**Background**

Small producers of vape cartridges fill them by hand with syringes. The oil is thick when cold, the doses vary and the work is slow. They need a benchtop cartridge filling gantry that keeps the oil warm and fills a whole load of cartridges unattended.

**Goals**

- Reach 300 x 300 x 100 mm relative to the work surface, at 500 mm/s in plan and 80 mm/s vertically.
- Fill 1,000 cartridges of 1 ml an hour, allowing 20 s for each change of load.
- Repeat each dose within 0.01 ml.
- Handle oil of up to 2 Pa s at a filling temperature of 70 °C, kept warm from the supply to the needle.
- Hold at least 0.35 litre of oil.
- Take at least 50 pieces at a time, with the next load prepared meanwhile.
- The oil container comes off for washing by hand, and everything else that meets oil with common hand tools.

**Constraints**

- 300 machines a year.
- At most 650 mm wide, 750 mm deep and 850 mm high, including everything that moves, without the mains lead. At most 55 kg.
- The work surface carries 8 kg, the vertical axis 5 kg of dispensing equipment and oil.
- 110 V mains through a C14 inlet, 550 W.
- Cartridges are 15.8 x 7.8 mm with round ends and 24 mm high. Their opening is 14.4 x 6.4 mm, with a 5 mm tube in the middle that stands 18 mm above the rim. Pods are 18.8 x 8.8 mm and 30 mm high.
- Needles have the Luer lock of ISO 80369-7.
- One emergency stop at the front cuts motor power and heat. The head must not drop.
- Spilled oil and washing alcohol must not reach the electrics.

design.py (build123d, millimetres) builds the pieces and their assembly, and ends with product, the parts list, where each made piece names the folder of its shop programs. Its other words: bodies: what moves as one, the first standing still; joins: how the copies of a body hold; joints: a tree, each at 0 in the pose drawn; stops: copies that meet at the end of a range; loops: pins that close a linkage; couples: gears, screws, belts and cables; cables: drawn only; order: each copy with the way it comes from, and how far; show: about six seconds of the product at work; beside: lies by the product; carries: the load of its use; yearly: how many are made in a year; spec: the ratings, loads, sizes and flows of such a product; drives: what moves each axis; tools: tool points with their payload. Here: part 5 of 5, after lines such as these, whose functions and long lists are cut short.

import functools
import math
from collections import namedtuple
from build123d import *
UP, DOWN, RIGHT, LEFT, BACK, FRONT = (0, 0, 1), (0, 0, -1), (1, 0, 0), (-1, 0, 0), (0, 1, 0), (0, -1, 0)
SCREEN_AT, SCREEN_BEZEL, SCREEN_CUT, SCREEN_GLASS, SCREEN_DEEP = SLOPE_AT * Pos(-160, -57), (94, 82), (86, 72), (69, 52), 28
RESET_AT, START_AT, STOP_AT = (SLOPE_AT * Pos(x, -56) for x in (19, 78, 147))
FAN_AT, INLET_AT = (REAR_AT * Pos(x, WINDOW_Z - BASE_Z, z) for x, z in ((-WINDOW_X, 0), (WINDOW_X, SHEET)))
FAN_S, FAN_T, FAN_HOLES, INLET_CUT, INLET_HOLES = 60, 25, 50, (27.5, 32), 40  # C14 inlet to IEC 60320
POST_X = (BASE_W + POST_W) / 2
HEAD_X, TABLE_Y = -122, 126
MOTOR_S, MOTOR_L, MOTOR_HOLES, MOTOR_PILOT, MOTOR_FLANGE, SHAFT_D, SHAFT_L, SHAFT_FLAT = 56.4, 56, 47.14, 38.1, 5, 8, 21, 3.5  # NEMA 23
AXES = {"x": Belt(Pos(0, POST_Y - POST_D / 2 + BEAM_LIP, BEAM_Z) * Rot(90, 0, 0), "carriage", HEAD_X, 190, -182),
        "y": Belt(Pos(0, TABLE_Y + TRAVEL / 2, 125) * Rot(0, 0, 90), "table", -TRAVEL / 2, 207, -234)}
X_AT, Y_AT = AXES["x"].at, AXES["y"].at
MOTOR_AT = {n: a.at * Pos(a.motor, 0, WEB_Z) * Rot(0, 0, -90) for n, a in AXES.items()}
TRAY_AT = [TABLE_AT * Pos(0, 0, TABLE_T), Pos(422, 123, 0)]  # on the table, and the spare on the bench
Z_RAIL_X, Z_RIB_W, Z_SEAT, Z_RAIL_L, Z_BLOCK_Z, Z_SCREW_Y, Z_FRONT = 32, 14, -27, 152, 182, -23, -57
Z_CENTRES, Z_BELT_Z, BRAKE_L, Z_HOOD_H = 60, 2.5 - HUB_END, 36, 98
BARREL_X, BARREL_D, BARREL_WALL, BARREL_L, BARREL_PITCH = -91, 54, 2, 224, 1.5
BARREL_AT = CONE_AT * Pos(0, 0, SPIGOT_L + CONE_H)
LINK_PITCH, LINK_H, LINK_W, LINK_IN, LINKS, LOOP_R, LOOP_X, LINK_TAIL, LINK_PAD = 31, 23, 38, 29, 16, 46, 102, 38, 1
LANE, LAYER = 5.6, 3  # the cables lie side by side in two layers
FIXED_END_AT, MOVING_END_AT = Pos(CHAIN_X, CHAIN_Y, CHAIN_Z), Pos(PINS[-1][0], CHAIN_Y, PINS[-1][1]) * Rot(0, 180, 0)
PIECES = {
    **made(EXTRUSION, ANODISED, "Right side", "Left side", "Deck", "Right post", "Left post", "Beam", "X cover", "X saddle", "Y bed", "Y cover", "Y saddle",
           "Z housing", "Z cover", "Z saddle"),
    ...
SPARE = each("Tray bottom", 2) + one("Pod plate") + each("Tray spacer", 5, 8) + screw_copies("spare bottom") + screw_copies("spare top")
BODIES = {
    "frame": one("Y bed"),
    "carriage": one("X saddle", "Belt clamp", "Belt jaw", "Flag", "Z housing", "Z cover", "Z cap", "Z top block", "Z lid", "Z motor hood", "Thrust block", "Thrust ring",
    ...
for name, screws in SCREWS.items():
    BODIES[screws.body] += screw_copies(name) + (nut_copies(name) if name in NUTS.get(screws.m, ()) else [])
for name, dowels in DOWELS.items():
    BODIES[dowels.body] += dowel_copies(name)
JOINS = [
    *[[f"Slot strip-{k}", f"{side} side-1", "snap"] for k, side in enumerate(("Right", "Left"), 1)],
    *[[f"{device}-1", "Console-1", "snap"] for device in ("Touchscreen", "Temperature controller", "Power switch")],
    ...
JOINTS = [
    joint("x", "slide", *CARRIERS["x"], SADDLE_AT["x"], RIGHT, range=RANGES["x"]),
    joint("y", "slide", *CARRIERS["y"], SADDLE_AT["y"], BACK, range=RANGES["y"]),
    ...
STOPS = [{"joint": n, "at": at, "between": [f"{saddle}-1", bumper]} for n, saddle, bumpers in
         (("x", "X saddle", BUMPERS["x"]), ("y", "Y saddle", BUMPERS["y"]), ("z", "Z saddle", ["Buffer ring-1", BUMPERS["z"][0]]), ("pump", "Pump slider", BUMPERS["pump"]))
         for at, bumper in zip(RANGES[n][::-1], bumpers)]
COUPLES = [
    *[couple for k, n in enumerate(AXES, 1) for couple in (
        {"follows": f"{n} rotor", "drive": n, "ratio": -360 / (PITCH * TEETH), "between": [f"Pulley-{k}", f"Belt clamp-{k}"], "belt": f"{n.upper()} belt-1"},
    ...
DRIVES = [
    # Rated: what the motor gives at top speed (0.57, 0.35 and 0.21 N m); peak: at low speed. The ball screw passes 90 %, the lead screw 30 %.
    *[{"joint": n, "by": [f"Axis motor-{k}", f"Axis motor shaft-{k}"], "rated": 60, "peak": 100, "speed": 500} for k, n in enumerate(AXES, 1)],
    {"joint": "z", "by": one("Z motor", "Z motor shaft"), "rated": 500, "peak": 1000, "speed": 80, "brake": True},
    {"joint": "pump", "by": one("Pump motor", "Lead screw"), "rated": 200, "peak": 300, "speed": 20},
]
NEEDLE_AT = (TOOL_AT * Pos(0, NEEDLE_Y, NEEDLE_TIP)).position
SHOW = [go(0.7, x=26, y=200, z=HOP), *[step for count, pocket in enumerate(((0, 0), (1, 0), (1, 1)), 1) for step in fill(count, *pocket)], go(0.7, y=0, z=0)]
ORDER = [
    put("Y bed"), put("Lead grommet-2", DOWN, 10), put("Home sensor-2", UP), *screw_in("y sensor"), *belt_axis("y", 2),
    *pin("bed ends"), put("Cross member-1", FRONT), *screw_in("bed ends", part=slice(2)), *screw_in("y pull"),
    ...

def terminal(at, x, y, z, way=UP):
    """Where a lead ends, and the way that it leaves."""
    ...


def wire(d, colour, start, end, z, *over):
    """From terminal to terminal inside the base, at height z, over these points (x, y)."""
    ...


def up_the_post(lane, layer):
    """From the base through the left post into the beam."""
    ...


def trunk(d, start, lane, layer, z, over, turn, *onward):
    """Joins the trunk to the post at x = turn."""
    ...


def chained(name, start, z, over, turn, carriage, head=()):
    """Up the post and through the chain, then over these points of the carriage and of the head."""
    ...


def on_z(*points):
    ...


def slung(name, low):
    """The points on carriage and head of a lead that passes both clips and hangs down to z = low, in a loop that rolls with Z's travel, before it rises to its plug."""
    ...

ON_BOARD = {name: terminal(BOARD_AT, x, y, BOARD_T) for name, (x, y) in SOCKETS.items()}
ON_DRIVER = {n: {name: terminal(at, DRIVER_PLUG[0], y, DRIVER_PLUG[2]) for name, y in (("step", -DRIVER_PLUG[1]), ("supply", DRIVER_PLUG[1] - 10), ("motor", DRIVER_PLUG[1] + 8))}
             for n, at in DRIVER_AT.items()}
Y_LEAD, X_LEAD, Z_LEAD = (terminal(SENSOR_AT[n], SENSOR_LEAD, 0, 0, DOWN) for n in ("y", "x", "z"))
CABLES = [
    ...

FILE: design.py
    wire(2.5, "black", ON_BOARD["fan"], terminal(FAN_AT, 28, 14, -FAN_T, DOWN), 71),
    # Motors and brake
    wire(3.5, "grey", ON_BOARD["x driver"], ON_DRIVER["x"]["step"], 73, (93, 215)),
    wire(3.5, "grey", ON_BOARD["y driver"], ON_DRIVER["y"]["step"], 67),
    wire(3.5, "grey", ON_BOARD["z driver"], ON_DRIVER["z"]["step"], 67),
    wire(3.5, "grey", ON_BOARD["pump driver"], ON_DRIVER["pump"]["step"], 71),
    {"d": 5, "finish": "black rubber", "through": trunk(5, ON_DRIVER["x"]["motor"], 0, 1, 90, [(-170, 420)], -170, *up_the_post(0, 1),
                                                        (X_AT * Pos(AXES["x"].motor - MOTOR_S / 2, -LAYER, -43)).position)},
    wire(5, "black", ON_DRIVER["y"]["motor"], terminal(MOTOR_AT["y"], 0, -MOTOR_S / 2, -30, FRONT), 91),
    chained("z motor", ON_DRIVER["z"]["motor"], 78, [], -160, [HEAD_X - 13, *on_z((-13, Z_SCREW_Y + Z_CENTRES + MOTOR_S / 2, 276))]),
    chained("pump motor", ON_DRIVER["pump"]["motor"], 84, [], -155, *slung("pump motor", -16)),
    chained("brake", ON_BOARD["brake"], 87, [(-115, 410)], -145, [HEAD_X, *on_z((0, 99, 221), (0, Z_SCREW_Y + Z_CENTRES + 27, 221))]),
    # Console and home sensors
    wire(4, "grey", ON_BOARD["screen"], terminal(SCREEN_AT, 25, 15, -SCREEN_DEEP, DOWN), 61, (-95, 0)),
    wire(3.5, "grey", ON_BOARD["reset"], terminal(RESET_AT, 0, 0, -30, DOWN), 60, (80, -15)),
    wire(3.5, "grey", ON_BOARD["start"], terminal(START_AT, 0, 0, -30, DOWN), 59, (90, -15)),
    wire(3.5, "grey", ON_BOARD["stop"], terminal(STOP_AT, 0, 0, -30, DOWN), 59, (140, -10)),
    {"d": 3, "finish": "black rubber", "through": trunk(3, ON_BOARD["x home"], 0, -1, 103, [(130, 215)], -160, *up_the_post(0, -1)[:2],
                                                        (-POST_X - 3.5, 424, 425), X_LEAD[0] + X_LEAD[1] * 18, X_LEAD[0])},
    wire(3, "black", ON_BOARD["y home"], Y_LEAD, 87),
    chained("z home", ON_BOARD["z home"], 59, [(10, 130)], -100, [Z_LEAD[0].X, Z_LEAD[0] + Z_LEAD[1] * 50, Z_LEAD[0]]),
    chained("pump home", ON_BOARD["pump home"], 71, [(-35, 420)], -65, *slung("pump home", -10)),
]

product = {
    "name": "Benchtop cartridge filling gantry",
    "yearly": 300,
    "pieces": PIECES,
    "bodies": BODIES,
    "joins": JOINS,
    "joints": JOINTS,
    "stops": STOPS,
    "loops": [{"between": [f"link {LINKS}", "carriage"], "at": list(MOVING_END_AT.position), "axis": list(BACK)}],
    "couples": COUPLES,
    "drives": DRIVES,
    "tools": [{"on": "Needle-1", "at": list(NEEDLE_AT), "payload_kg": 5}, {"on": "Table-1", "at": list(TRAY_AT[0].position), "payload_kg": 8}],
    # 110 V, 5 A from the fused inlet, through the power switch to the strip. It feeds the supply and, through the heating switch, the temperature
    #   controller and the 120 W barrel heater: one pole of the stop relay, the heater relay, a sheathed three-core cable, its plug and the cut-out.
    #   Thermocouple to the controller. Plate, frame, console, floor, rear panel, barrel plate and heater sleeve each have their earth wire.
    # 24 V, 14.6 A from the supply, through the stop relay's other pole to the four drivers (4.2 A peak each): x, y and z motor 2.8 A, pump motor 1.7 A.
    # 24 V, 2.5 A from the supply to the motion board: brake, stop relay's coil, pump and hose warmer, fan, touchscreen, button lights and the four home sensors.
    #   The stop button's contact feeds the relay's coil, the brake, the warmers and the drivers' step inputs: it cuts motors and heat and lets the
    #   brake close, and no step reaches a driver even if the relay sticks.
    # 5 V and 3.3 V, 0.2 A from the board's converters: controller, and RS-485 to touchscreen and temperature controller. The warmers go on and off
    #   with the latter, and the pump runs only when it reports the oil warm.
    "cables": CABLES,
    "order": ORDER,
    "show": SHOW,
    "beside": SPARE,
    "carries": [{"on": ["Table-1"], "newtons": 80}],
    "spec": {
        "grams": 47000,
        "volts": 110,
        "watts": 550,
        "hot": {"Barrel heater-1": 80, "Pump warmer-1": 70, "Hose warmer-1": 70},
        "flows": [{"of": "oil", "bar": 0, "in": list((BARREL_AT * Pos(0, 0, BARREL_L / 2)).position), "out": list(NEEDLE_AT + Vector(UP)), "open": {"valve": 0}, "shut": {"valve": 90}, "bore": 1.2}],
        "loads": [{"in": "Pump body-1", "bar": 27}],
        "mates": [["Barrel cone-1", "G1/4"], ["Pump body-1", "G1/8"]],
    },
}
